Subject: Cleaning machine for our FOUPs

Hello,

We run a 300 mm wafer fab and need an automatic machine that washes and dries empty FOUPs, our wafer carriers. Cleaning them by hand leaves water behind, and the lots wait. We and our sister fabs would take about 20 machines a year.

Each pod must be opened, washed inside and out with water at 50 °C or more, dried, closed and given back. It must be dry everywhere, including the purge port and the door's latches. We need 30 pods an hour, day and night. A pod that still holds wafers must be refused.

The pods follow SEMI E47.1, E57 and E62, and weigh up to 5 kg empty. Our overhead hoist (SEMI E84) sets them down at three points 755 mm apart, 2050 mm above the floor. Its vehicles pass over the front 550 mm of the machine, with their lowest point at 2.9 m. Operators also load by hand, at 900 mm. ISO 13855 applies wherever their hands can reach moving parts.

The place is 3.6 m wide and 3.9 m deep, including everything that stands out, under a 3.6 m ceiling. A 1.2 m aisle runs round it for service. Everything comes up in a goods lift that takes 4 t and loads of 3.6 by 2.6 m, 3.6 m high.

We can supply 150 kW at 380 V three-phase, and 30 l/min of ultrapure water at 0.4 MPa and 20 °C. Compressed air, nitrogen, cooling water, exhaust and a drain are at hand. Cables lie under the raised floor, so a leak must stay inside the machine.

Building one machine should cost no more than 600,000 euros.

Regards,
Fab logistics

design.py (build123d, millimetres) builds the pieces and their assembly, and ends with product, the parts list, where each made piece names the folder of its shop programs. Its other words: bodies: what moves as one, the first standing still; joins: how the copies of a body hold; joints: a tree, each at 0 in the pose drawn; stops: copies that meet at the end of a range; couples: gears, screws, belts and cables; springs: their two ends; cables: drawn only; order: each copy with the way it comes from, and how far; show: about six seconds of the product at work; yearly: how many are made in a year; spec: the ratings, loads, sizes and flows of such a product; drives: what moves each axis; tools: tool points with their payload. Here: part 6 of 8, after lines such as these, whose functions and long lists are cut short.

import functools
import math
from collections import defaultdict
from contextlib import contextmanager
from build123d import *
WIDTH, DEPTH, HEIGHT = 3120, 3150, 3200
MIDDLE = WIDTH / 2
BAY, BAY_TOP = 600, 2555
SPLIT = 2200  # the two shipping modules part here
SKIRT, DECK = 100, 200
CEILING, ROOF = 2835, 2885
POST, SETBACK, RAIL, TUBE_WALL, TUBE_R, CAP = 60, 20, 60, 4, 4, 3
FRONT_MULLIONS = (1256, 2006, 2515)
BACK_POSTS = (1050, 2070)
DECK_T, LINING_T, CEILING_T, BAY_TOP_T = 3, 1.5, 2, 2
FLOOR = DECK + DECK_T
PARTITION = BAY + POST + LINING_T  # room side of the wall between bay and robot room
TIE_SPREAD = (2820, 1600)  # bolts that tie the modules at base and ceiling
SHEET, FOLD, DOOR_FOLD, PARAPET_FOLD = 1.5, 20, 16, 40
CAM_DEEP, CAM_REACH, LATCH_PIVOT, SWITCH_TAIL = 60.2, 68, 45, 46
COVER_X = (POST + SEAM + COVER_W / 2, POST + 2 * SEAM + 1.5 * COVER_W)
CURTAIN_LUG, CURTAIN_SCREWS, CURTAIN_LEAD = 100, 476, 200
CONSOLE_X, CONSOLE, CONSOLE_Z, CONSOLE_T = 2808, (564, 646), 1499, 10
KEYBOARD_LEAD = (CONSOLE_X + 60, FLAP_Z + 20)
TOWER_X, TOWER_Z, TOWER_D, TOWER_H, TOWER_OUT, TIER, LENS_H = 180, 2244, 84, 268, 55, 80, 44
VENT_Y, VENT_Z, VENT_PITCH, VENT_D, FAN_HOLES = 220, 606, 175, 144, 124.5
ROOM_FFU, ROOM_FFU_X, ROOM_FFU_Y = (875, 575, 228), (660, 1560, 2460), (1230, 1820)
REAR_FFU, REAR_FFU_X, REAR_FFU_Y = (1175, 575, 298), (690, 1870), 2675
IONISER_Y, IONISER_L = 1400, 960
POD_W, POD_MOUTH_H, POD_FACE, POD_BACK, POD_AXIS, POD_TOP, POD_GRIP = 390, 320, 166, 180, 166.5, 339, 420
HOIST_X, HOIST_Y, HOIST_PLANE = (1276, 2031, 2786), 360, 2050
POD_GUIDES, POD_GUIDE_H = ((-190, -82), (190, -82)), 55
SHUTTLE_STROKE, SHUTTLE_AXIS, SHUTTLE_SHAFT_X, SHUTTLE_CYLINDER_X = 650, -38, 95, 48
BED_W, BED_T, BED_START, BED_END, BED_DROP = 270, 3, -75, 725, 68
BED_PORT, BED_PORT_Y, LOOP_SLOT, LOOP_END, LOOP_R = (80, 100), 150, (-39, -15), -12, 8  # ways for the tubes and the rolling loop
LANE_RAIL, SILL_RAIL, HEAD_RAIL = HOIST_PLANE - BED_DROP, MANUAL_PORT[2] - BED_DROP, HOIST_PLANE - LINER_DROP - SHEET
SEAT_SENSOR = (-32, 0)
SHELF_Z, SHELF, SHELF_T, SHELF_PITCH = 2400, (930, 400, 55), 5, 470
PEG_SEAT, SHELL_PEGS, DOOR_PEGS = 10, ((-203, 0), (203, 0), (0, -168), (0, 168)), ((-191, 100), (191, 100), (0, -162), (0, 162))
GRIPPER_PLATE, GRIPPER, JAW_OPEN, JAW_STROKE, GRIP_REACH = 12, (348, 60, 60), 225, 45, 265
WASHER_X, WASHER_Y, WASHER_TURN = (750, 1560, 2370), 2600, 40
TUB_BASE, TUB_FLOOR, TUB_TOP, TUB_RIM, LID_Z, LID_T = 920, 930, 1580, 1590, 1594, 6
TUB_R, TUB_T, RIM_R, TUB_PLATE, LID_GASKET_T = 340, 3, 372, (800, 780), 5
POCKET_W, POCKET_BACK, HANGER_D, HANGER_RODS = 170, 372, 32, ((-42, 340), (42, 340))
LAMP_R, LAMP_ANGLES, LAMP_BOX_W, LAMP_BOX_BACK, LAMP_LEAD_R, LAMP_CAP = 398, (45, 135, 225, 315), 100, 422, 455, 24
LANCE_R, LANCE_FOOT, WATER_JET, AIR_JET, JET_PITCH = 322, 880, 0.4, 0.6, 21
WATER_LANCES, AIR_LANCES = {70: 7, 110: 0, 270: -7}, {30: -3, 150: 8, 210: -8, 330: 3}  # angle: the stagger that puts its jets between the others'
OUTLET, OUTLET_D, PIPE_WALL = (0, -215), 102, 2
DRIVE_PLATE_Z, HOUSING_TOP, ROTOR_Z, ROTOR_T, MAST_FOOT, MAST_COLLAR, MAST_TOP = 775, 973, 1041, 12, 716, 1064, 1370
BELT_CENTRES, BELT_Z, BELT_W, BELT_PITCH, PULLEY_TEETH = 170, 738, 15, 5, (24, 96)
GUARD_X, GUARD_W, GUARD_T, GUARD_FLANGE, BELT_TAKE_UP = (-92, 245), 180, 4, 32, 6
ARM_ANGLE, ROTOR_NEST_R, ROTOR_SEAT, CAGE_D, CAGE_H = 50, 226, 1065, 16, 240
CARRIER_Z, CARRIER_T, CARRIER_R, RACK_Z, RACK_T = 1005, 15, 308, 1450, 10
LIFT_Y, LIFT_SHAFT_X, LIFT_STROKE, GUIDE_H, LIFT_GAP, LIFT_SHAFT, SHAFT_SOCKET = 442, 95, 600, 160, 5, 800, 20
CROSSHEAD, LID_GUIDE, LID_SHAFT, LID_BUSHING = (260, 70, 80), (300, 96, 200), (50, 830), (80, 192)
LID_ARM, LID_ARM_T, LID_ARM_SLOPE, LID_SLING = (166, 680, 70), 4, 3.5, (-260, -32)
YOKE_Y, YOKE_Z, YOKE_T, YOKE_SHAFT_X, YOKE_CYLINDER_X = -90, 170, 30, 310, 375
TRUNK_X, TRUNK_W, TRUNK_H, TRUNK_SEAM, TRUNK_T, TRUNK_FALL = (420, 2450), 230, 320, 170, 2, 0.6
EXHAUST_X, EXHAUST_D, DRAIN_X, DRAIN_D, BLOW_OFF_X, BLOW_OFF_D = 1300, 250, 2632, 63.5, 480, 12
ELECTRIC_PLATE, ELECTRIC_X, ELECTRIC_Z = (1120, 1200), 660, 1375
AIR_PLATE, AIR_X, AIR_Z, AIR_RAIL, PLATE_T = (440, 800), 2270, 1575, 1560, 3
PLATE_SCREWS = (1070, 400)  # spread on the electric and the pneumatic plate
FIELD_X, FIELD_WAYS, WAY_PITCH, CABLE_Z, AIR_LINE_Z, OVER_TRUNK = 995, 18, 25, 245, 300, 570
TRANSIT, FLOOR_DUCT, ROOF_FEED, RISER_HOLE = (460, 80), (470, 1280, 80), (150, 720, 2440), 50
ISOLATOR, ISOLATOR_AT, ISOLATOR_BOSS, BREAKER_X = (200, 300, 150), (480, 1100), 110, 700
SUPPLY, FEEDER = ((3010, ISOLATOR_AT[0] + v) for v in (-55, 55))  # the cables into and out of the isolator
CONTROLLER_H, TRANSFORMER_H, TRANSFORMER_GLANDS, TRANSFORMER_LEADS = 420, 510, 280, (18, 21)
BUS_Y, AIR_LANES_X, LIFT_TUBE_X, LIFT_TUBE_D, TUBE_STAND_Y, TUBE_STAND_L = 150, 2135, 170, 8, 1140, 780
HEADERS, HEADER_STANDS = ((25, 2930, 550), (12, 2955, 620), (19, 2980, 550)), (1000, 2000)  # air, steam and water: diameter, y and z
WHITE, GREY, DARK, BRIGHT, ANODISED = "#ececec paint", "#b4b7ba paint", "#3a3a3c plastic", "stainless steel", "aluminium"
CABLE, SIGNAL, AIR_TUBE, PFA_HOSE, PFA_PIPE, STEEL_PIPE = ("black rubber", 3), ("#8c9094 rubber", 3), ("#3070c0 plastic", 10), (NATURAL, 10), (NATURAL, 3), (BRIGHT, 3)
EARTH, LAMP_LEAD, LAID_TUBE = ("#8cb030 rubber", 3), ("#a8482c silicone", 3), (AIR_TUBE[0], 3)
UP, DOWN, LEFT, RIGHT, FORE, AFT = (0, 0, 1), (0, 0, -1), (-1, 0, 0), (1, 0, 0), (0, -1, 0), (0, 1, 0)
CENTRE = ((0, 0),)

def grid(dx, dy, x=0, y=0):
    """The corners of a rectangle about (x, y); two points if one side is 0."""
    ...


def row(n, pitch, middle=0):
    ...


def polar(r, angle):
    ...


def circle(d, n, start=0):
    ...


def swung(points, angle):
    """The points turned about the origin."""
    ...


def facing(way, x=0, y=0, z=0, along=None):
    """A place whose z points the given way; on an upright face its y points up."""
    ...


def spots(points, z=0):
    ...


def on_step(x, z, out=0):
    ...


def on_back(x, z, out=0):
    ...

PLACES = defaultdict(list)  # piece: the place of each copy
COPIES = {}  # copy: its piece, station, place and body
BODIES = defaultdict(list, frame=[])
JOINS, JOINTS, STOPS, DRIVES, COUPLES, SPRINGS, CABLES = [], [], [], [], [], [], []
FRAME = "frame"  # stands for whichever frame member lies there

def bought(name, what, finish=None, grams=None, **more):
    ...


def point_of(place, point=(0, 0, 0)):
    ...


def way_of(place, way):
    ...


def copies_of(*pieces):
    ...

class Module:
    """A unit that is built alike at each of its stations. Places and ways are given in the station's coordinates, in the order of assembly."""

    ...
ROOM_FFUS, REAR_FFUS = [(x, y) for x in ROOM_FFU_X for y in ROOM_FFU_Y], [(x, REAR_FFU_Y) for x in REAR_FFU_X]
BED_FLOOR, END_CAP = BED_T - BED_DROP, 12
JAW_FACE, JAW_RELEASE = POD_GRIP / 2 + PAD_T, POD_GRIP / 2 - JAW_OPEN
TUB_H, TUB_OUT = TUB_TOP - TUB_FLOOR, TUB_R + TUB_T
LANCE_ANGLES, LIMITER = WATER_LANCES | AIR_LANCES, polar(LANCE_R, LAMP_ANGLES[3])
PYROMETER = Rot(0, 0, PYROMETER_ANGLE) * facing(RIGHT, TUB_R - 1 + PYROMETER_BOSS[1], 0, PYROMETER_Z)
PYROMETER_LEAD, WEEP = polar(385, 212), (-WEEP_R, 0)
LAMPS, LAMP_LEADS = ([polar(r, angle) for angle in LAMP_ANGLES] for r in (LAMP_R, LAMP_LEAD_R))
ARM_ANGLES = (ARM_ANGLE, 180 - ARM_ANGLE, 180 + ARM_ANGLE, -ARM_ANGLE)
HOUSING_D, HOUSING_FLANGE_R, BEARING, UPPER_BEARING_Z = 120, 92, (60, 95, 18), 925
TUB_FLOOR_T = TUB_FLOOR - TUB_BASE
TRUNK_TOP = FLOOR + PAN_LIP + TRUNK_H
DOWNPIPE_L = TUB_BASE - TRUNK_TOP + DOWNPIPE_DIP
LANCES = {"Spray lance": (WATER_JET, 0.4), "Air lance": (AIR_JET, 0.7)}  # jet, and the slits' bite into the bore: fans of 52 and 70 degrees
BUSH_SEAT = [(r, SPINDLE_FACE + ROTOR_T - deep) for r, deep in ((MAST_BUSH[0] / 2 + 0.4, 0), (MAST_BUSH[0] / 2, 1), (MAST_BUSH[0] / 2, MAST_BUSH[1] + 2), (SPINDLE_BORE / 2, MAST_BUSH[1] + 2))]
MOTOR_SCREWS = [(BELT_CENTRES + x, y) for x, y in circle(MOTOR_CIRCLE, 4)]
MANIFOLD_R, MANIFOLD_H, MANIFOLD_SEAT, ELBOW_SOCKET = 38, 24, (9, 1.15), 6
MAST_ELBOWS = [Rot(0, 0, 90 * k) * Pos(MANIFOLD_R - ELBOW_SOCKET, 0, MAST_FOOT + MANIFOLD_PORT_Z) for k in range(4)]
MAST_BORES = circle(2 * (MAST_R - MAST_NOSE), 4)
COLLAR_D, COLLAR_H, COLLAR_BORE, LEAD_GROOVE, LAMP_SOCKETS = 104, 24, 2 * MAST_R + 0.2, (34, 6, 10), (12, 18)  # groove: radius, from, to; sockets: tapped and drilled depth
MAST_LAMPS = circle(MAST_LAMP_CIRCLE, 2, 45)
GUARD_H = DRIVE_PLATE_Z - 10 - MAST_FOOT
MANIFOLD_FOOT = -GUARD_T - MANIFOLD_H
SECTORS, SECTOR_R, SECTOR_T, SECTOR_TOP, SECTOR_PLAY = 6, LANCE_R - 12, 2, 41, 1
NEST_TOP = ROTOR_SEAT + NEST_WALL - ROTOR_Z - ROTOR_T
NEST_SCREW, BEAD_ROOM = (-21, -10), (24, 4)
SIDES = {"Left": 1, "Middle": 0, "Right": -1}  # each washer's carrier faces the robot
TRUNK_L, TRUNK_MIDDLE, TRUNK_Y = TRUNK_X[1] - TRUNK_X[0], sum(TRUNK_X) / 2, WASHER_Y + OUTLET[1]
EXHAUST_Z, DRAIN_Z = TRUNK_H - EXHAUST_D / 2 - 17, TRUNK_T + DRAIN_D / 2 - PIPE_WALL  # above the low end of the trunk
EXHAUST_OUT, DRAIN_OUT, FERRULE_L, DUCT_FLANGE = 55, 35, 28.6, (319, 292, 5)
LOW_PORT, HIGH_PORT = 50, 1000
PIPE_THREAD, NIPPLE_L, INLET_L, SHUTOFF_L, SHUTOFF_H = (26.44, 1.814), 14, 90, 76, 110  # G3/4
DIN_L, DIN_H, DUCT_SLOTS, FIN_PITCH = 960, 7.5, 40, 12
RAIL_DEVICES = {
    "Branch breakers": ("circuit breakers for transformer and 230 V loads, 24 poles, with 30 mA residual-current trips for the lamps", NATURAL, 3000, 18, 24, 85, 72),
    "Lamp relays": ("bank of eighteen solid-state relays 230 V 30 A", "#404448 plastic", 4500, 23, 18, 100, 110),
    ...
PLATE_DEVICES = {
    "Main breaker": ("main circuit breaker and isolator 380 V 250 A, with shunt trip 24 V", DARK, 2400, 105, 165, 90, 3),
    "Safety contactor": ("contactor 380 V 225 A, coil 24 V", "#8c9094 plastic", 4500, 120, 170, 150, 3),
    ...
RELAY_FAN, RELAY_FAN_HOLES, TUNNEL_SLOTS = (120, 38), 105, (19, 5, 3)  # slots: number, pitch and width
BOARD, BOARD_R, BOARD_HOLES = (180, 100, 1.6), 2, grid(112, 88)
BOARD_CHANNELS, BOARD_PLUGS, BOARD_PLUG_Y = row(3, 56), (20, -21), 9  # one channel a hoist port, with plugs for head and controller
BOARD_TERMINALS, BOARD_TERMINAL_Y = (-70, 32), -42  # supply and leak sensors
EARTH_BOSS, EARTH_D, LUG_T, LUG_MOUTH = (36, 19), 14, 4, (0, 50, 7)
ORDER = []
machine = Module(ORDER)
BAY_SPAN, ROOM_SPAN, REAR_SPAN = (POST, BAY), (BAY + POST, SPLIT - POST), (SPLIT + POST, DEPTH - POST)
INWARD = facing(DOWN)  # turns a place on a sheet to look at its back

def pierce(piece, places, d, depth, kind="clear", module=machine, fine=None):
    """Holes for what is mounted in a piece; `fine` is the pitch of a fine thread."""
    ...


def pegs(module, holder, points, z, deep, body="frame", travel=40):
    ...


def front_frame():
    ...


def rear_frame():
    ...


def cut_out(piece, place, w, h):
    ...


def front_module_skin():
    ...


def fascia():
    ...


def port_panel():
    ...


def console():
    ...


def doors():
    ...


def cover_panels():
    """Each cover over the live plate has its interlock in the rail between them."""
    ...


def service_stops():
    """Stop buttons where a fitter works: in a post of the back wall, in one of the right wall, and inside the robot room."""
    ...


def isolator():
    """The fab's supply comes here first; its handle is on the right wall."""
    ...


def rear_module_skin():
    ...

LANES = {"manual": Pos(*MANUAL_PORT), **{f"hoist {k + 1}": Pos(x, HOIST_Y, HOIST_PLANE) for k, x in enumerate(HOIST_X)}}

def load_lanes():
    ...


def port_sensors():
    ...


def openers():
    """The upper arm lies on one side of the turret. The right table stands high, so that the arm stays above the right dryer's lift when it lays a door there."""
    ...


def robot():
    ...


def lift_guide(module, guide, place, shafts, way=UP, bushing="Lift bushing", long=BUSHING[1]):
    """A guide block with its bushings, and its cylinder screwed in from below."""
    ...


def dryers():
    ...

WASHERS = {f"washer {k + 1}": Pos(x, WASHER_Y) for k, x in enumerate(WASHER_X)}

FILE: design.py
def washers():
    washer = Module(machine.steps[""], WASHERS)
    indexed = washer.at({station: origin * Rot(0, 0, side * WASHER_TURN) for (station, origin), side in zip(WASHERS.items(), SIDES.values())})  # rotors at their home angles
    guide, shafts = Pos(0, LIFT_Y, TUB_RIM - GUIDE_H / 2), grid(2 * LIFT_SHAFT_X, 0, y=LIFT_Y)
    with washer.aside("guide", UP, 400):
        lift_guide(washer, "Lid guide", guide, shafts, bushing="Lid bushing", long=LID_BUSHING[1])
    washer.screw("Cap screw M10x90", "Lid guide", FRAME, grid(72, 56), facing(FORE, y=-LID_GUIDE[1] / 2), 80, sunk=LID_GUIDE[1] - 80)

    with washer.aside("tub", UP, DOWNPIPE_L + 10):
        washer.put("Tub floor", Pos(0, 0, TUB_BASE))
        pierce("Tub floor", spots(grid(TUB_PLATE[0] - 130, TUB_PLATE[1] - 50), TUB_FLOOR), 10, TUB_FLOOR_T, "tap", washer)  # for eye bolts
        washer.put("Tub shell", Pos(0, 0, TUB_FLOOR), weld="Tub floor")
        washer.put("Tub pocket", Pos(0, 0, TUB_FLOOR), weld=("Tub floor", "Tub shell"))
        washer.put("Lamp box", [Pos(0, 0, TUB_FLOOR) * Rot(0, 0, angle - 90) for angle in LAMP_ANGLES], weld=("Tub floor", "Tub shell"))
        washer.put("Tub rim", Pos(0, 0, TUB_TOP), weld=("Tub shell", "Tub pocket"))
        washer.join("Lamp box", weld="Tub rim")
        for lance, angles in zip(LANCES, (WATER_LANCES, AIR_LANCES)):
            washer.put(lance, [Rot(0, 0, angle) * Pos(LANCE_R, 0, LANCE_FOOT + stagger) for angle, stagger in angles.items()], weld="Tub floor")
        washer.put("Pyrometer boss", PYROMETER, way_of(PYROMETER, UP), 30, weld="Tub shell")
        washer.put("Downpipe", Pos(*OUTLET, TUB_BASE), DOWN, weld="Tub floor")
        washer.put("Tub thermostat", Pos(*LIMITER, TUB_BASE), DOWN, 260)
        washer.put("Pod pyrometer", PYROMETER, way_of(PYROMETER, UP), 30)
        washer.put("Weep union", facing(DOWN, *WEEP, TUB_BASE), DOWN, 30)

        # The hollow spindle is built on the bench, and lifts out as a cartridge. A sleeve through the housing's open end backs the upper
        # inner ring while the spindle is pressed in; the lower bearing follows under a sleeve that bears on both its rings.
        washer.put("Housing O-ring", Pos(0, 0, TUB_FLOOR - 1.15))
        rings = {"Bearing outer ring": "frame", "Bearing inner ring": "rotor"}
        with washer.aside("spindle", UP, 210):
            washer.put("Spindle housing", Pos(0, 0, TUB_FLOOR))
            washer.unit(rings, Pos(0, 0, UPPER_BEARING_Z), press="Spindle housing")
            for z in (UPPER_BEARING_Z + BEARING[2], HOUSING_TOP - 10):
                washer.put("Spindle seal", Pos(0, 0, z), press="Spindle housing")
            indexed.put("Spindle", Pos(0, 0, UPPER_BEARING_Z + BEARING[2]), UP, 260, "rotor")
            washer.unit(rings, Pos(0, 0, DRIVE_PLATE_Z), DOWN, 70, press="Spindle housing")
            washer.join("Bearing inner ring", press="Spindle")
            washer.put("Mast bush", Pos(0, 0, UPPER_BEARING_Z + BEARING[2] + BUSH_SEAT[-1][1]), body="rotor", press="Spindle")
        washer.screw("Cap screw M6x20", "Tub floor", "Spindle housing", circle(144, 4, 45), INWARD, TUB_FLOOR - TUB_BASE)
        with washer.aside("drive", DOWN):
            washer.put("Drive plate", Pos(0, 0, DRIVE_PLATE_Z))
            washer.unit({"Spin motor": "frame", "Spin motor shaft": "motor"}, Pos(BELT_CENTRES, 0, DRIVE_PLATE_Z) * Rot(0, 0, 45))
            washer.screw("Cap screw M6x20", "Drive plate", "Spin motor", MOTOR_SCREWS, Pos(0, 0, -10) * INWARD, 10)
        washer.screw("Cap screw M6x20", "Drive plate", "Spindle housing", circle(108, 3, 60), Pos(0, 0, -10) * INWARD, 10)
        washer.put("Spindle pulley", Pos(0, 0, BELT_Z), DOWN, body="rotor", clamp="Spindle")
        washer.put("Motor pulley", Pos(BELT_CENTRES, 0, BELT_Z), DOWN, body="motor", clamp="Spin motor shaft")
        washer.put("Spin belt", Pos(0, 0, BELT_Z), "wound")
        washer.put("Perforated floor", [Pos(0, 0, TUB_FLOOR) * Rot(0, 0, 360 * k / SECTORS) for k in range(SECTORS)], UP, TUB_H + 20, rests="Tub floor")
        with indexed.aside("rotor"):
            indexed.put("Rotor", Pos(0, 0, ROTOR_Z), body="rotor")
            ends = [Rot(0, 0, angle) * Pos(ROTOR_NEST_R, 0, ROTOR_Z + ROTOR_T) for angle in ARM_ANGLES]
            indexed.put("Cage post", ends, body="rotor", weld="Rotor")
            for k, (nest, hand) in enumerate((("Rotor nest", 1), ("Mirrored rotor nest", -1))):
                indexed.put(nest, ends[k::2], UP, CAGE_H + NEST_TOP, "rotor")
                screws = [swung([(ROTOR_NEST_R + NEST_SCREW[0], -hand * NEST_SCREW[1])], -angle)[0] for angle in ARM_ANGLES[k::2]]
                indexed.screw("Button screw M6x20", "Rotor", nest, screws, INWARD, ROTOR_T)
        washer.screw("Button screw M6x20", "Rotor", "Spindle", circle(90, 3), ROTOR_T, ROTOR_T)

        # the mast stands still inside the spindle
        washer.put("Belt guard", Pos(0, 0, MAST_FOOT), DOWN)
        washer.screw("Cap screw M6x12", "Belt guard", "Drive plate", grid(0, GUARD_W + 2 * GUARD_FLANGE - 20), Pos(0, 0, GUARD_H - GUARD_T) * INWARD, GUARD_T)
        with washer.aside("manifold", DOWN):
            washer.put("Mast manifold", Pos(0, 0, MAST_FOOT))
            for elbow in MAST_ELBOWS:
                washer.put("Mast elbow", elbow, way_of(elbow, RIGHT), 20, weld="Mast manifold")
            washer.put("Mast gland", facing(DOWN, z=MAST_FOOT + MANIFOLD_FOOT), DOWN)
            washer.put("Manifold O-ring", spots(MAST_BORES, MAST_FOOT - MANIFOLD_SEAT[1] / 2))
        underside = Pos(0, 0, MANIFOLD_FOOT) * INWARD
        washer.screw("Cap screw M6x30", "Mast manifold", "Belt guard", circle(60, 2, 45), underside, MANIFOLD_H)
        with washer.aside("mast", UP, 400):
            washer.put("Spray mast", Pos(0, 0, MAST_FOOT))
            washer.put("Mast collar", Pos(0, 0, MAST_COLLAR), UP, 320, weld="Spray mast")
            washer.put("Mast lamp", spots(MAST_LAMPS, MAST_COLLAR + COLLAR_H))
            washer.put("Mast seal", Pos(0, 0, ROTOR_Z + ROTOR_T), DOWN, MAST_COLLAR - MAST_FOOT + 5)
        washer.screw("Cap screw M4x12", "Mast manifold", "Spray mast", circle(30, 4, 45), underside, 5, sunk=-MANIFOLD_FOOT - 5)
    washer.screw("Cap screw M8x20", "Tub floor", FRAME, grid(TUB_PLATE[0] - 44, 620), TUB_FLOOR - TUB_BASE, TUB_FLOOR - TUB_BASE)
    washer.put("Wall lamp", [facing(DOWN, x, y, TUB_RIM) for x, y in LAMPS], UP, TUB_H)
    washer.put("Lid gasket", Pos(0, 0, TUB_RIM), glue="Tub rim")
    head = Pos(0, LIFT_Y, TUB_RIM + LIFT_GAP)
    washer.put("Lid shaft", spots(shafts, TUB_RIM + LIFT_GAP + SHAFT_SOCKET), UP, LID_SHAFT[1], "lift")

    # carrier and door rack hang under the lid on two rods in the side pocket; all is welded in one jig
    for station, side in zip(WASHERS, SIDES):
        one, turn = washer.only(station), SIDES[side] * WASHER_TURN
        with one.aside("lid", UP, LIFT_STROKE + 30):
            one.put(f"{side} carrier", Pos(0, 0, CARRIER_Z), body="lift")
            one.put("Hanger rod", spots(HANGER_RODS, LID_Z), body="lift", weld=f"{side} carrier")
            one.put(f"{side} door rack", Pos(0, 0, RACK_Z), UP, 250, "lift")
            one.put("Washer lid", Pos(0, 0, LID_Z), UP, 100, "lift")
            one.put("Lid arm", Pos(0, LIFT_Y - CROSSHEAD[1] / 2, LID_Z + LID_T + LID_ARM[2]) * Rot(LID_ARM_SLOPE, 0, 0), UP, 100, "lift", weld="Washer lid")
            one.join("Hanger rod", weld=(f"{side} door rack", "Washer lid", "Lid arm"))
            one.put("Lid crosshead", head, AFT, body="lift", weld="Lid arm")
            pegs(one, f"{side} carrier", swung(SHELL_PEGS, turn), CARRIER_Z, CARRIER_T, "lift")
            pegs(one, f"{side} door rack", swung(DOOR_PEGS, turn), RACK_Z, RACK_T, "lift")
            if station == BUSY_WASHER:
                door_in_washer(one)
        if station == BUSY_WASHER:
            shell_in_washer(one)
    washer.screw("Cap screw M12x30", "Lid crosshead", "Lid shaft", grid(2 * LIFT_SHAFT_X, 0), CROSSHEAD[2], YOKE_T - SHAFT_SOCKET, sunk=CROSSHEAD[2] - YOKE_T)
    washer.screw("Cap screw M12x45", "Lid crosshead", "Lift rod", CENTRE, CROSSHEAD[2], YOKE_T, sunk=CROSSHEAD[2] - YOKE_T)

    washer.joint("lift", "slide", "frame", "lift", point_of(head), UP, (0, LIFT_STROKE), ("Lift cylinder", "Lift rod"), [("Lift rod", "Lift cylinder")] * 2, rated=1500, peak=2000, speed=200, brake=True)
    washer.joint("rotor", "hinge", "frame", "rotor", (0, 0, UPPER_BEARING_Z), UP, by=("Spin motor", "Spin motor shaft"), rated=9.5, peak=28, speed=1800)
    washer.joint("motor", "hinge", "frame", "motor", (BELT_CENTRES, 0, DRIVE_PLATE_Z), UP)
    for station in WASHERS:
        small, large, belt = (washer.here(piece, station)[0] for piece in ("Motor pulley", "Spindle pulley", "Spin belt"))
        COUPLES.append({"follows": f"{station} motor", "drive": f"{station} rotor", "between": [small, large], "belt": belt})


def buffer():
    y = DEPTH - POST - SHELF[1] / 2
    machine.put("Buffer shelf", Pos(MIDDLE, y, SHELF_Z), FORE)
    machine.screw("Cap screw M8x16", "Buffer shelf", FRAME, [(u, -RAIL / 2) for u in row(3, 400)], facing(FORE, y=SHELF[1] / 2 - SHELF_T), SHELF_T, then=[(0, 0, -60)])
    machine.put("Buffer nest", spots(grid(SHELF_PITCH, 0, MIDDLE, y), SHELF_Z), rests="Buffer shelf")


# ---------------------------------------------------------------- utilities
PLINTH_TOP, UTILITY_X, VALVE_Y, LEAK_Y = FLOOR + 30, row(2, 2750, MIDDLE), 2760, 2960
INLETS = {"Air inlet": (420, "Left"), "Nitrogen inlet": (540, "Left"), "Water inlet": (2700, "Right"), "Cooling inlet": (1860, "Middle")}
INLET_Z = PLINTH_TOP + LOW_PORT
# Heaters and filters: side, y and the places of their screws
UTILITIES = {"Air filter": (0, 2980, grid(120, 120)[::3]), "Air heater": (0, 2770, grid(160, 160)[::3]), "Steam generator": (0, 2465, grid(150, 334)[::3]),
             "Water filter": (1, 2980, grid(120, 120)[::3]), "Water heater": (1, 2565, grid(150, 534))}


def utilities():
    trunk_z, ends = TRUNK_TOP - TRUNK_H, ("Trunk end", "Trunk outlet end")
    with machine.aside("trunk", AFT, then=[(0, 0, 40)]):
        trough = Pos(TRUNK_X[1], TRUNK_Y, trunk_z) * Rot(0, TRUNK_FALL, 0)
        machine.put("Trunk trough", trough)
        machine.put("Trunk weir", trough * Pos(EXHAUST_X - TRUNK_X[1], TRUNK_W / 2 - TRUNK_T, TRUNK_T), UP, TRUNK_H, weld="Trunk trough")
        machine.put("Trunk top", Pos(TRUNK_MIDDLE, TRUNK_Y, TRUNK_TOP), weld="Trunk trough")
        for end, x, turn, way in zip(ends, TRUNK_X, (180, 0), (LEFT, RIGHT)):
            machine.put(end, Pos(x, TRUNK_Y, FLOOR) * Rot(0, 0, turn), way, weld=("Trunk trough", "Trunk top"))
    for end in ends:
        machine.join(end, weld="Drip pan")
    machine.put("Valve plinth", Pos(MIDDLE, VALVE_Y, PLINTH_TOP), weld="Drip pan")
    machine.put("Exhaust pipe", facing(AFT, EXHAUST_X, TRUNK_Y + TRUNK_W / 2, trunk_z + EXHAUST_Z), AFT, weld="Trunk trough")
    machine.put("Drain pipe", Pos(TRUNK_X[1] + TRUNK_T, TRUNK_Y, trunk_z + DRAIN_Z), RIGHT, weld="Trunk outlet end")
    machine.put("Utility plinth", [Pos(x, sum(REAR_SPAN) / 2, PLINTH_TOP) for x in UTILITY_X], weld="Drip pan")
    machine.put("Header stand", [facing(RIGHT, x, HEADERS[1][1], FLOOR) for x in HEADER_STANDS], weld="Drip pan")
    machine.put("Downpipe grommet", [Pos(x, TRUNK_Y, TRUNK_TOP) for x in WASHER_X], snap="Trunk top")
    rear_module_skin()
    for hand, x, z, d in (("Middle", EXHAUST_X, EXHAUST_Z, EXHAUST_D), ("Right", DRAIN_X, DRAIN_Z, DRAIN_D)):
        pierce(f"{hand} plinth panel", [on_back(x, trunk_z + z)], d + 4, SHEET)
    machine.put("Exhaust flange", on_back(EXHAUST_X, trunk_z + EXHAUST_Z, EXHAUST_OUT + PIPE_WALL), AFT, weld="Exhaust pipe")
    machine.put("Drain ferrule", on_back(DRAIN_X, trunk_z + DRAIN_Z, DRAIN_OUT), AFT, weld="Drain pipe")
    for inlet, (x, hand) in INLETS.items():
        pierce(f"{hand} plinth panel", [on_back(x, INLET_Z)], 36.5, SHEET)
        place, moves = on_back(x, INLET_Z, -SHEET), dict(way=FORE, travel=120, then=[(0, 0, 350)])
        if inlet in ("Water inlet", "Cooling inlet"):
            with machine.aside(inlet.lower(), **moves):
                machine.put(inlet, place)
                machine.put("Shutoff valve", place * Pos(0, 0, -INLET_L), FORE)
        else:
            machine.put(inlet, place, **moves)
        machine.put("Bulkhead nut", on_back(x, INLET_Z), AFT)
    for unit, (side, y, holes) in UTILITIES.items():
        machine.put(unit, Pos(UTILITY_X[side], y, PLINTH_TOP) * Rot(0, 0, 180 * (unit == "Water filter")), UP, TUB_BASE - DECK)
        machine.screw("Cap screw M8x16", unit, "Utility plinth", holes, 5, 5, then=[(0, 0, 1600)])
    machine.put("Process valves", [Pos(x, VALVE_Y, PLINTH_TOP) for x in WASHER_X], UP, 350)
    machine.screw("Cap screw M6x12", "Process valves", "Valve plinth", grid(240, 0), 5, 5, then=[(0, 0, 350)])
    machine.put("Leak sensor", [Pos(x, LEAK_Y, FLOOR) for x in BACK_POSTS], UP, 400, glue="Drip pan")


# ---------------------------------------------------------------- electrics and pneumatics
DIN_Z, DUCT_Z, RELAY_Z, POWER_Z = (430, 110), (280, -25, -295), -160, -440  # from the middle of the plate
HARNESS_Z = ELECTRIC_Z + DUCT_Z[0]
RAIL_ROWS = ({"Controller": [-290], "Safety relay": [-70], "Power supply": [20], "Lamp contactors": [120], "Terminal strip": [300]},
             {"Branch breakers": [-220], "Lamp relays": [240]})
CONTROLLER_AT, TRANSFORMER_AT, COMPUTER_Y, ISLAND_Z, SERVICE_UNIT_Z = (330, 360), (950, 260), 400, (60, -260), 250
POWER_ROW = {"Servo drive": [-400], "Safety contactor": [-225, -90], "Main breaker": [BREAKER_X - ELECTRIC_X], "Field terminals": [FIELD_X - ELECTRIC_X]}
PLATE_ROWS = {RELAY_Z: {"Load breakers": [-240], "Heater relay": [280]}, POWER_Z: POWER_ROW}


def plate_device(name, plate, places, then=()):
    machine.put(name, places, FORE, 20)
    machine.screw("Button screw M5x10", name, plate, grid(0, PLATE_DEVICES[name][4] + 15), 4, 4, then=then)


def electrics():
    plate, air = on_step(ELECTRIC_X, ELECTRIC_Z, PLATE_T), on_step(AIR_X, AIR_Z, PLATE_T)
    with machine.aside("electric plate", FORE, 10, [(0, 0, -100)]):
        machine.put("Electric plate", plate)
        machine.put("DIN rail", [plate * Pos(0, z) for z in DIN_Z], FORE)
        machine.screw("Button screw M4x6", "DIN rail", "Electric plate", grid(DIN_L - 20, 0), 1, 1)
        machine.put("Wire duct", [plate * Pos(0, z) for z in DUCT_Z], FORE, glue="Electric plate")
        for z, devices in zip(DIN_Z, RAIL_ROWS):
            for name, xs in devices.items():
                machine.put(name, [plate * Pos(x, z, DIN_H) for x in xs], FORE, clamp="DIN rail")
        for z, devices in PLATE_ROWS.items():
            for name, xs in devices.items():
                plate_device(name, "Electric plate", [plate * Pos(x, z) for x in xs])
        machine.put("Relay fan", PLACES["Heater relay"][0] * facing(LEFT, -PLATE_DEVICES["Heater relay"][3] / 2, 0, 4 + RELAY_FAN[0] / 2), FORE, 150)
        machine.screw("Cap screw M4x55", "Relay fan", "Heater relay", grid(RELAY_FAN_HOLES, RELAY_FAN_HOLES)[::3], RELAY_FAN[1], RELAY_FAN[1], then=[(0, -150, 0)])
        board = plate * Pos(300, DIN_Z[0] + 100)
        pierce("Electric plate", [board * hole for hole in spots(BOARD_HOLES)], 4.2, PLATE_T)
        machine.put("Board standoff", [board * hole for hole in spots(BOARD_HOLES, -PLATE_T)], AFT, press="Electric plate")
        machine.put("Interface board", board * Pos(0, 0, 12 - PLATE_T), FORE)
        machine.screw("Button screw M3x6", "Interface board", "Board standoff", BOARD_HOLES, BOARD[2], BOARD[2])
    machine.screw("Cap screw M8x16", "Electric plate", FRAME, [(x, top - RAIL / 2 - ELECTRIC_Z) for x in row(2, PLATE_SCREWS[0]) for top in (SILL_RAIL, LANE_RAIL)], 0, PLATE_T, then=[(0, -200, 0), (0, 0, -100)])
    with machine.aside("pneumatic plate", FORE, 10, [(0, 0, -100)]):
        machine.put("Pneumatic plate", air)
        plate_device("Valve island", "Pneumatic plate", [air * Pos(0, z) for z in ISLAND_Z])
        plate_device("Air service unit", "Pneumatic plate", [air * Pos(0, SERVICE_UNIT_Z)])
    machine.screw("Cap screw M8x16", "Pneumatic plate", FRAME, [(x, top - RAIL / 2 - AIR_Z) for x in row(2, PLATE_SCREWS[1]) for top in (AIR_RAIL, LANE_RAIL)], 0, PLATE_T, then=[(0, -200, 0), (0, 0, -100)])


def floor_units():
    plate_device("Computer", "Bay deck", [Pos(CONSOLE_X, COMPUTER_Y, FLOOR)], [(0, 0, 100)])
    for unit, x, y, holes in (("Robot controller", *CONTROLLER_AT, grid(400, 414)[::3]), ("Transformer", *TRANSFORMER_AT, grid(400, 220))):
        machine.put(unit, Pos(x, y, FLOOR), FORE)
        machine.screw("Button screw M6x12", unit, "Bay deck", holes, 5, 5, then=[(0, 0, 450)])


def cable_ways():
    pierce("Bay deck", [Pos(*SUPPLY, FLOOR)], 63.5, DECK_T)
    machine.put("Supply gland", Pos(*SUPPLY, FLOOR))
    machine.put("Gland nut", facing(DOWN, *SUPPLY, DECK, along=AFT), DOWN, 120)
    rings = [facing(AFT, x - 15, POST, HARNESS_Z) for x in FRONT_MULLIONS]  # clear of the service door's upper cam
    pierce(FRAME, rings, 8, TUBE_WALL, "tap")
    machine.put("Cable ring", rings, AFT, 20, then=[(-100, 0, 0)])
    machine.put("Tube stand", Pos(AIR_LANES_X, TUBE_STAND_Y, FLOOR), weld="Room deck")
    transits = [facing(FORE, x, BAY + POST, z + 10) for x, z in ((FIELD_X, CABLE_Z), (AIR_X, AIR_LINE_Z))]
    for transit in transits:
        cut_out("Lower partition", transit, *TRANSIT)
        machine.put("Cable transit", transit, AFT, 20, then=[(MIDDLE - transit.position.X, 0, 0), (0, 0, 100)], snap="Lower partition")
    x, y, z = ROOF_FEED
    for sheet, place, t in (("Upper partition", facing(FORE, x, BAY + POST, z), LINING_T), ("Room ceiling", Pos(x, y, ROOF + CEILING_T), CEILING_T)):
        pierce(sheet, [place], RISER_HOLE, t)
        machine.put("Riser grommet", place, way_of(place, UP), 20, snap=sheet)
    machine.put("Ioniser bar", [facing(DOWN, x, IONISER_Y, CEILING) for x in row(2, ROOM_FFU_X[1] - ROOM_FFU_X[0], MIDDLE)], DOWN)
    machine.screw("Button screw M5x10", "Ioniser bar", FRAME, grid(0, IONISER_L - 50), 4, 4, then=[(0, 0, -80)])


# ---------------------------------------------------------------- pods
MOUTH_DOWN = Pos(0, 0, POD_FACE) * Rot(-90, 0, 0) * Pos(0, 0, -POD_AXIS)
SHELL_PARTS = ("Pod shell", "Pod base")
BUSY_WASHER = "washer 2"


def pods_on_ports():
    ports = Module(ORDER, LANES)
    ports.unit(dict.fromkeys((*SHELL_PARTS, "Pod door"), "shuttle"), travel=POD_GUIDE_H)
    JOINS.extend([ports.here("Pod base", lane)[0], pin, "rests"] for lane in LANES for pin in ports.here("Coupling pin", lane))


def pod_in_hand(arm, tool):
    """A shell hangs mouth down on the tongues of the finger pads; its door waits on the first opener."""
    past_robot = (0, SPLIT - BAY, 0)
    arm.unit(dict.fromkeys(SHELL_PARTS[::-1], "shell"), tool * Pos(0, 0, GRIP_REACH + POD_AXIS) * INWARD, DOWN, 250, [(450, 0, 0), past_robot])
    arm.steps["robot"][-1]["aside"] = {copy: way_of(tool, Vector(way) * JAW_RELEASE) for jaw, way in (("left", RIGHT), ("right", LEFT)) for copy in BODIES[f"robot {jaw} jaw"]}
    arm.joint("shell", "slide", "tool roll", "shell", point_of(tool, (0, 0, GRIP_REACH)), UP, (0, 20))
    JOINTS[-1]["loose"] = True
    machine.put("Pod door", PLACES["Opener table"][0] * MOUTH_DOWN, then=[(500, 0, 0), past_robot], rests="Opener table")


def door_in_washer(washer):
    """It lies on the rack's pegs, wafer side up."""
    washer.put("Pod door", Pos(0, 0, RACK_Z + PEG_SEAT) * Rot(0, 0, 180) * MOUTH_DOWN, UP, 20, "lift", [(0, -2 * RIM_R, 0)])
    JOINS.extend([copies_of("Pod door")[-1], peg, "rests"] for peg in washer.here("Nest peg", BUSY_WASHER)[len(SHELL_PEGS):])


def shell_in_washer(washer):
    """It rides down on the carrier, and stays in the rotor's nests."""
    place = WASHERS[BUSY_WASHER] * Pos(0, 0, ROTOR_SEAT) * Rot(0, 0, 180) * MOUTH_DOWN
    shell = [washer.copy(piece, BUSY_WASHER, place, f"{BUSY_WASHER} rotor") for piece in SHELL_PARTS]
    washer.steps[BUSY_WASHER][-1]["put"] += shell
    JOINS.extend([shell[0], nest, "rests"] for piece in ("Rotor nest", "Mirrored rotor nest") for nest in washer.here(piece, BUSY_WASHER))


# ---------------------------------------------------------------- the machine
front_frame()
electrics()
port_sensors()
front_module_skin()
load_lanes()
cable_ways()
floor_units()
isolator()
openers()
dryers()
machine.put("Floor duct", Pos(FIELD_X, PARTITION + 8 + FLOOR_DUCT[1] / 2, FLOOR))
machine.screw("Button screw M5x10", "Floor duct", "Room deck", grid(FLOOR_DUCT[0] + 30, FLOOR_DUCT[1] - 200)[::3], 2, 2)
robot()
with machine.aside("wash module", AFT, 300):
    rear_frame()
    utilities()
    washers()
    buffer()
for beams, spread, then in zip((("Split base beam", "Rear base beam"), ("Room tie beam", "Wash tie beam")), TIE_SPREAD, ((), [(0, -250, 0)])):
    machine.screw("Cap screw M10x20", *beams, grid(spread, 0, MIDDLE - POST), facing(FORE, y=-POST / 2), 2 * TUBE_WALL, sunk=POST - TUBE_WALL, nut="Nut M10", then=then)
fascia()
port_panel()
console()
service_stops()
doors()
cover_panels()
machine.put("Room fan filter", spots(ROOM_FFUS, ROOF + CEILING_T), rests="Room ceiling")
machine.put("Rear fan filter", spots(REAR_FFUS, ROOF + CEILING_T), rests="Rear ceiling")
pods_on_ports()

for screw in [piece for piece in PLACES if " screw M" in piece]:
    bought(screw, f"{'ISO4762' if screw.startswith('Cap') else 'ISO7380'} {screw.split()[-1]}", BRIGHT)


# ================================================================ cables, pipes and hoses
PLATE_FACE = BAY - PLATE_T
TERMINAL_Y, DUCT_Y, BUS_X = PLATE_FACE - 35, PLATE_FACE - 25, 1230
FIELD_LANES = row(FIELD_WAYS, WAY_PITCH, FIELD_X)
POWER_EDGES = row(2, 170, ELECTRIC_Z + POWER_Z)
DUCT_RISER, DUCT_HEIGHTS = ELECTRIC_X + DIN_L / 2 + 40, [ELECTRIC_Z + z for z in DUCT_Z]
LAMP_LOOP, LAMP_SOCKET, MOTOR_SOCKET = TUB_BASE - 75, TUB_RIM + LAMP_CAP - 6, DRIVE_PLATE_Z + 55


def utility(name, x=0, y=0, z=0):
    side, middle, _ = UTILITIES[name]
    return (UTILITY_X[side] + x, middle + y, PLINTH_TOP + z)


def terminals(name):
    """For each such device on the plate: its terminal, and the point in the duct that serves it."""
    ends = [(x, z + way * PLATE_DEVICES[name][4] / 2, DUCT_HEIGHTS[2]) for way, (z, devices) in zip((-1, 1), PLATE_ROWS.items()) for x in devices.get(name, ())]
    ends += [(x, z - RAIL_DEVICES[name][5] / 2, duct) for z, duct, devices in zip(DIN_Z, DUCT_HEIGHTS, RAIL_ROWS) for x in devices.get(name, ())]
    return [[(ELECTRIC_X + DUCT_SLOTS * round(x / DUCT_SLOTS), DUCT_Y, level) for level in (ELECTRIC_Z + z, duct)] for x, z, duct in ends]


def link(d, source, load, slots=(0,)):
    """Through the ducts, from one device to each of another kind; the cores leave by neighbouring slots."""
    for slot in slots:
        start, *ends = ([(x + slot * DUCT_SLOTS, y, z) for x, y, z in way] for way in (terminals(source)[0], *terminals(load)))
        for end in ends:
            riser = [(DUCT_RISER, DUCT_Y, way[1][2]) for way in (start, end)] if start[1][2] != end[1][2] else []
            machine.line(d, CABLE if d > 6 else SIGNAL, start[0], *([start[1], *riser, end[1]] if start[1] != end[1] else []), end[0])

def power_wiring():
    """Isolator, main breaker, both safety contactors in series, and a breaker for each load."""
    foot, laid, front, (low, high) = ISOLATOR_AT[1] - ISOLATOR[1] / 2, FLOOR + 23, PLATE_FACE - 77, POWER_EDGES
    machine.line(45, CABLE, (*SUPPLY, DECK - 5), (*SUPPLY, foot))
    machine.line(45, CABLE, (*FEEDER, foot), (*FEEDER, laid), (BREAKER_X, FEEDER[1], laid), (BREAKER_X, FEEDER[1], low + 2.5))
    second, first = (ELECTRIC_X + x for x in POWER_ROW["Safety contactor"])
    busbar = ELECTRIC_Z + RELAY_Z - PLATE_DEVICES["Load breakers"][4] / 2
    for k, pole in enumerate(row(3, 35)):  # single cores of 120 mm2, in front of the duct
        y = front - 22 * k
        machine.line(20, CABLE, (BREAKER_X + pole, front, high - 2.5), (BREAKER_X + pole, y, high + 90), (first + pole, y, high + 90), (first + pole, y, high))
        machine.line(20, CABLE, (first + pole, y, low), (first + pole, y, low - 80), (second + pole, y, low - 80), (second + pole, y, low))
        machine.line(20, CABLE, (second + pole, front, high), (second + pole, front, busbar))
    slots, ((x, y, z), _) = (-3, -2, -1), terminals("Heater relay")[0]  # air heater and boiler: six cores of 10 and 6 mm2, in pairs
    link(11, "Load breakers", "Heater relay", slots)
    for slot in slots:
        machine.line(11, CABLE, (x + slot * DUCT_SLOTS, y, z), (x + slot * DUCT_SLOTS, y, high))
    (breakers, _, level), (relay, _, _) = (point_of(PLACES[name][0]) for name in ("Load breakers", "Heater relay"))
    faces = [PLATE_FACE - PLATE_DEVICES[name][5] for name in ("Load breakers", "Heater relay", "Field terminals")]
    for k in range(3):  # water heater: single cores of 70 mm2, in free air
        source, pole, way, y = breakers + 212.5 - WAY_PITCH * k, relay + 72 + 36 * k, FIELD_LANES[12 + k], faces[1] - 55
        machine.line(15, CABLE, *((u, v, level + 30) for u, v in ((source, faces[0]), (source, y - 20 * k), (pole, y - 20 * k), (pole, faces[1]))))
        machine.line(15, CABLE, (pole, faces[1], level - 40), (pole, y, level - 40), (way, y, high - 30), (way, faces[2], high - 30))
    link(9, "Main breaker", "Branch breakers", (-1, 0, 1))  # single cores of 16 mm2
    for source, loads in {"Load breakers": ("Field terminals",), "Branch breakers": ("Lamp contactors", "Power supply"), "Lamp contactors": ("Lamp relays", "Servo drive"),
                          "Lamp relays": ("Field terminals",), "Servo drive": ("Field terminals",)}.items():
        for load in loads:
            link(9, source, load, (-1, 0, 1) if "Lamp" in load or source == "Lamp relays" else (0,))
    beside = second - PLATE_DEVICES["Safety contactor"][3] / 2 - 12
    machine.line(16, CABLE, (beside, front, busbar), (beside, front, FLOOR + CONTROLLER_H))


def cabinet_wiring():
    for source, loads in {"Power supply": ("Controller", "Safety relay", "Terminal strip"), "Controller": ("Heater relay", "Lamp relays", "Servo drive"),
                          "Safety relay": ("Safety contactor", "Lamp contactors", "Main breaker", "Servo drive", "Controller", "Heater relay"),
                          "Terminal strip": ("Controller", "Safety relay")}.items():
        for load in loads:
            link(6, source, load)
    for source, x in (("Safety relay", 120), ("Controller", 135)):  # the robot's safe torque off, and its network
        machine.line(6, SIGNAL, *terminals(source)[0], (x, DUCT_Y, DUCT_HEIGHTS[0]), (x, DUCT_Y, POWER_EDGES[0]), (x, 520, POWER_EDGES[0] - 100), (x, 520, FLOOR + CONTROLLER_H))
    # each winding has its breaker; the leads are stripped in the duct, and their cores leave it by neighbouring slots
    for x, d, core, slot in zip(row(2, TRANSFORMER_GLANDS, TRANSFORMER_AT[0]), TRANSFORMER_LEADS, (7, 9), (-3, 3)):
        stripped = (x, DUCT_Y, DUCT_HEIGHTS[1])
        machine.line(d, CABLE, stripped, (x, TRANSFORMER_AT[1], DUCT_HEIGHTS[1]), (x, TRANSFORMER_AT[1], FLOOR + TRANSFORMER_H))
        for shift in row(3, DUCT_SLOTS, slot * DUCT_SLOTS):
            machine.line(core, CABLE, *((u + shift, y, z) for u, y, z in terminals("Branch breakers")[0]), stripped)
    # the board's supply and leak inputs come from the terminals under it; three ribbons go to the controller
    board, rail = PLACES["Interface board"][0], ELECTRIC_Z + DIN_Z[0]
    for u in BOARD_TERMINALS:
        x, y, z = point_of(board, (u, BOARD_TERMINAL_Y, BOARD[2]))
        machine.line(5, SIGNAL, (x, y, z), (x, y - 24, z), (x, y - 24, rail + RAIL_DEVICES["Terminal strip"][5] / 2))
    for k, u in enumerate(BOARD_CHANNELS):
        x, y, z = point_of(board, (u + BOARD_PLUGS[1], BOARD_PLUG_Y + 8 * k, BOARD[2]))
        module = ELECTRIC_X + RAIL_ROWS[0]["Controller"][0] + 140 - 40 * k
        machine.line(7, SIGNAL, (x, y, z), (x, y - 45, z), (module, y - 45, z), (module, y - 45, rail + RAIL_DEVICES["Controller"][5] / 2))
    # protective earth: from the feeder to the earth bar, and from there to the front frame's boss and to both plates
    bar = (FIELD_X + FIELD_WAYS * WAY_PITCH / 2 - 12, PLATE_FACE - PLATE_DEVICES["Field terminals"][5], ELECTRIC_Z + POWER_Z)
    way, (x, y, z) = FIELD_LANES[1], point_of(PLACES["Earth lug"][0], LUG_MOUTH)
    machine.line(EARTH_D, EARTH, (BREAKER_X, FEEDER[1], POWER_EDGES[0]), *((u, FEEDER[1], POWER_EDGES[0] - 90) for u in (BREAKER_X, way)), (way, TERMINAL_Y, POWER_EDGES[0]))
    machine.line(EARTH_D, EARTH, (FIELD_LANES[-2], *bar[1:]), (FIELD_LANES[-2], 450, bar[2]), (FIELD_LANES[-2], 450, z + 130), (x, y, z + 90), (x, y, z))
    for x, z in ((ELECTRIC_X + PLATE_SCREWS[0] / 2, SILL_RAIL - RAIL / 2), (AIR_X - PLATE_SCREWS[1] / 2, AIR_RAIL - RAIL / 2)):
        machine.line(7, EARTH, bar, (bar[0], 490, bar[2]), *([(bar[0], 490, z)] if x > BUS_X else []), (x, 490, z), (x, PLATE_FACE - 8, z))
    x, _, z = point_of(PLACES["Relay fan"][0], (0, 0, RELAY_FAN[1] - 3))
    machine.line(5, SIGNAL, *terminals("Power supply")[0], *((DUCT_RISER, DUCT_Y, duct) for duct in DUCT_HEIGHTS[:2]), (x, DUCT_Y, DUCT_HEIGHTS[1]), (x, DUCT_Y, z + RELAY_FAN[0] / 2))
    for z in row(3, VENT_PITCH, VENT_Z):
        machine.line(5, SIGNAL, *terminals("Power supply")[0], (80, DUCT_Y, DUCT_HEIGHTS[0]), (80, VENT_Y, DUCT_HEIGHTS[0]), (80, VENT_Y, z), (SHEET + 38, VENT_Y, z))


def tails(piece, depth):
    return [point_of(place, (0, 0, -depth)) for place in PLACES[piece]]


def rolling_loop(lane, x, end):
    """From the opening in a shuttle's bed along its floor, round a loop that rolls with the stroke, and back into the carriage."""
    lower, upper, bend = BED_FLOOR + 1.5, -21, SHUTTLE_STROKE / 2 + 44
    loop = [(x, bend + u, (lower + upper) / 2 + w) for u, w in (polar((upper - lower) / math.sqrt(3), angle) for angle in (-60, 0, 60))]
    return [*(point_of(LANES[lane], point) for point in [(x, BED_PORT_Y, lower), *loop]), (*point_of(LANES[lane], (x, end, upper)), f"{lane} shuttle")]


def bay_wiring():
    """Along the bay to the operator's side and the ports: stop buttons, interlocks, light curtain and dump valve from the safety relay, the rest from the controller."""
    source, safety, high = terminals("Controller")[0], terminals("Safety relay")[0], DUCT_HEIGHTS[0]

    def branch(d, x, y, *rest, start=source):
        machine.line(d, SIGNAL, *start, *dict.fromkeys([(BUS_X, DUCT_Y, high), (BUS_X, y, high), (x, y, high)]), *rest)

    machine.line(6, SIGNAL, *source, (120, DUCT_Y, high), (120, DUCT_Y, TOWER_Z + 25), (TOWER_X, BUS_Y, TOWER_Z + 25), (TOWER_X, 0, TOWER_Z + 25))
    for piece, depth, start in (("Red button", 45, source), ("Black button", 45, source), ("Stop button", 45, safety), ("Monitor", 48, source)):
        for copy, (x, y, z) in zip(copies_of(piece), tails(piece, depth)):
            body, hinge = COPIES[copy]["body"], FRONT_MULLIONS[2] - RAIL
            if body != "frame":
                branch(5, hinge, BUS_Y, (hinge, BUS_Y, z), (hinge - RAIL, 2 * y, z, body), (x, 2 * y, z, body), (x, y, z, body), start=start)
            elif y < PARTITION:
                branch(5, x, BUS_Y, (x, BUS_Y, z), (x, y, z), start=start)
    for x, y, z in (tail for tail in tails("Door switch", SWITCH_TAIL) if tail[1] < BAY):
        drop = x if x in COVER_X else FRONT_MULLIONS[1] + abs(x - FRONT_MULLIONS[1])
        branch(4, drop, BUS_Y, *dict.fromkeys([(drop, BUS_Y, z), (x, BUS_Y, z)]), (x, y, z), start=safety)
    x, z = AIR_X + PLATE_DEVICES["Air service unit"][3] / 2, AIR_Z + SERVICE_UNIT_Z
    branch(5, x + 175, BUS_Y, (x + 175, TERMINAL_Y, high), (x + 175, TERMINAL_Y, z), (x, TERMINAL_Y, z), start=safety)
    for bar in PLACES["Wafer sensor"]:
        x, y, z = point_of(bar, (0, 0, -16))
        branch(4, x, y, (x, y, z), point_of(bar))
    for bar in PLACES["Light curtain"]:
        lead = Pos(0, 0, CURTAIN_LEAD) * bar
        pierce("Recess liner", [lead], 10, SHEET)
        x, y, z = point_of(lead, (0, 0, -16))
        branch(4, x, BUS_Y, (x, y, high), (x, y, z), point_of(lead), start=safety)
    x, y, z = point_of(PLACES["Shuttle stop valve"][0], (0, PLATE_DEVICES["Shuttle stop valve"][4] / 2, 40))
    branch(5, BUS_X, BUS_Y, (BUS_X, BUS_Y, z), (x, BUS_Y, z), (x, y, z), start=safety)
    for z in ISLAND_Z:
        x, z = AIR_X + PLATE_DEVICES["Valve island"][3] / 2, AIR_Z + z - 25
        branch(6, x + 60, BUS_Y, (x + 60, TERMINAL_Y, high), (x + 60, TERMINAL_Y, z), (x, TERMINAL_Y, z))
    branch(6, CONSOLE_X, BUS_Y, (CONSOLE_X, COMPUTER_Y, high), (CONSOLE_X, COMPUTER_Y, FLOOR + 80))
    x, y, z = point_of(PLACES["Keyboard"][0], (KEYBOARD_LEAD[0] - CONSOLE_X, 70, 7))
    machine.line(4, SIGNAL, (x, y, z, "flap"), (x, y, KEYBOARD_LEAD[1]), (x, COMPUTER_Y, KEYBOARD_LEAD[1]), (x, COMPUTER_Y, FLOOR + 80))

    for head, u in zip(PLACES["Handshake head"], BOARD_CHANNELS):
        (x, y, z), plug = point_of(head, (0, 0, -20)), point_of(PLACES["Interface board"][0], (u + BOARD_PLUGS[0], BOARD_PLUG_Y, BOARD[2]))
        lane = 470 + u / 7
        machine.line(6, SIGNAL, plug, (plug[0], lane, plug[2]), (plug[0], lane, plug[2] - 60), (x - 25, lane - 40 * (x < BUS_X), plug[2] - 60), (x - 25, y - 40, plug[2] - 60),
                     (x - 25, y - 40, HOIST_PLANE), (x - 25, y, z), (x, y, z))
    # each shuttle: the seat sensor's lead in the rolling loop, and the lead of the cylinder's reed switches
    for lane, origin in LANES.items():
        for d, way in ((2, [*rolling_loop(lane, SEAT_SENSOR[0], 0), (*point_of(origin, (*SEAT_SENSOR, -13)), f"{lane} shuttle")]),
                       (3, [point_of(origin, point) for point in ((30, BED_PORT_Y - 20, BED_FLOOR + 2), (30, BED_START + 6, BED_FLOOR + 2), (SHUTTLE_CYLINDER_X - 8, BED_START + 6, SHUTTLE_AXIS - 11.5))])):
            x, y, z = way[0]
            branch(d, BUS_X, y, *([(x, y, high)] if z > high else [(BUS_X, y, z - 150), (x, y, z - 150)]), *way)


def ceiling_wiring():
    """Up through the partition to the fan filters, the ionisers, the dryers' gauges, and the switches of the side and back doors."""
    x, y, z = ROOF_FEED
    high, below, roof, edge = DUCT_HEIGHTS[0], CEILING - 30, ROOF + 50, ROOM_FFU[0] / 2
    riser = [(x, DUCT_Y, z), (x, y, z)]
    power, safety = [*terminals("Branch breakers")[0], (x, DUCT_Y, DUCT_HEIGHTS[1]), *riser], [*terminals("Safety relay")[0], (x, DUCT_Y, high), *riser]
    machine.line(9, CABLE, *power, (x, y, roof), (x, REAR_FFU_Y - REAR_FFU[1] / 2, roof))
    for v in ROOM_FFU_Y:
        machine.line(9, CABLE, *power, (x, y, roof), (x, v, roof), (ROOM_FFU_X[0] - edge, v, roof))
        for a, b in zip(ROOM_FFU_X, ROOM_FFU_X[1:]):
            machine.line(9, CABLE, (a + edge, v, roof), (b - edge, v, roof))
    a, b = row(2, 200, sum(REAR_FFU_X) / 2)
    machine.line(9, CABLE, *[(u, REAR_FFU_Y - REAR_FFU[1] / 2 - out, roof) for u, out in ((a, 0), (a, 50), (b, 50), (b, 0))])
    for bar in PLACES["Ioniser bar"]:
        u, v, _ = point_of(bar, (0, IONISER_L / 2 - 50, 0))
        machine.line(9, CABLE, *power, (x, y, below), (u, y, below), (u, v, below))
    for u, v, w in tails("Vacuum gauge", 95):
        machine.line(6, SIGNAL, *terminals("Controller")[0], (x, DUCT_Y, high), *riser, (x, y, below), (u, y, below), (u, v, below), (u, v, w))
    for u, v, w in tails("Stop button", 45) + tails("Door switch", SWITCH_TAIL):
        if v > SPLIT:
            machine.line(4, SIGNAL, *safety, (x, y, below), (x, v - 25, below), (u + 10, v - 25, below), (u + 10, v - 25, w + 100), (u, v - 25, w), (u, v, w))
        elif v > PARTITION:
            side = x if u < MIDDLE else WIDTH - x
            machine.line(4, SIGNAL, *safety, *dict.fromkeys([(x, y, below), (side, y, below)]), (side, v, below), (side, v, w), (u, v, w))
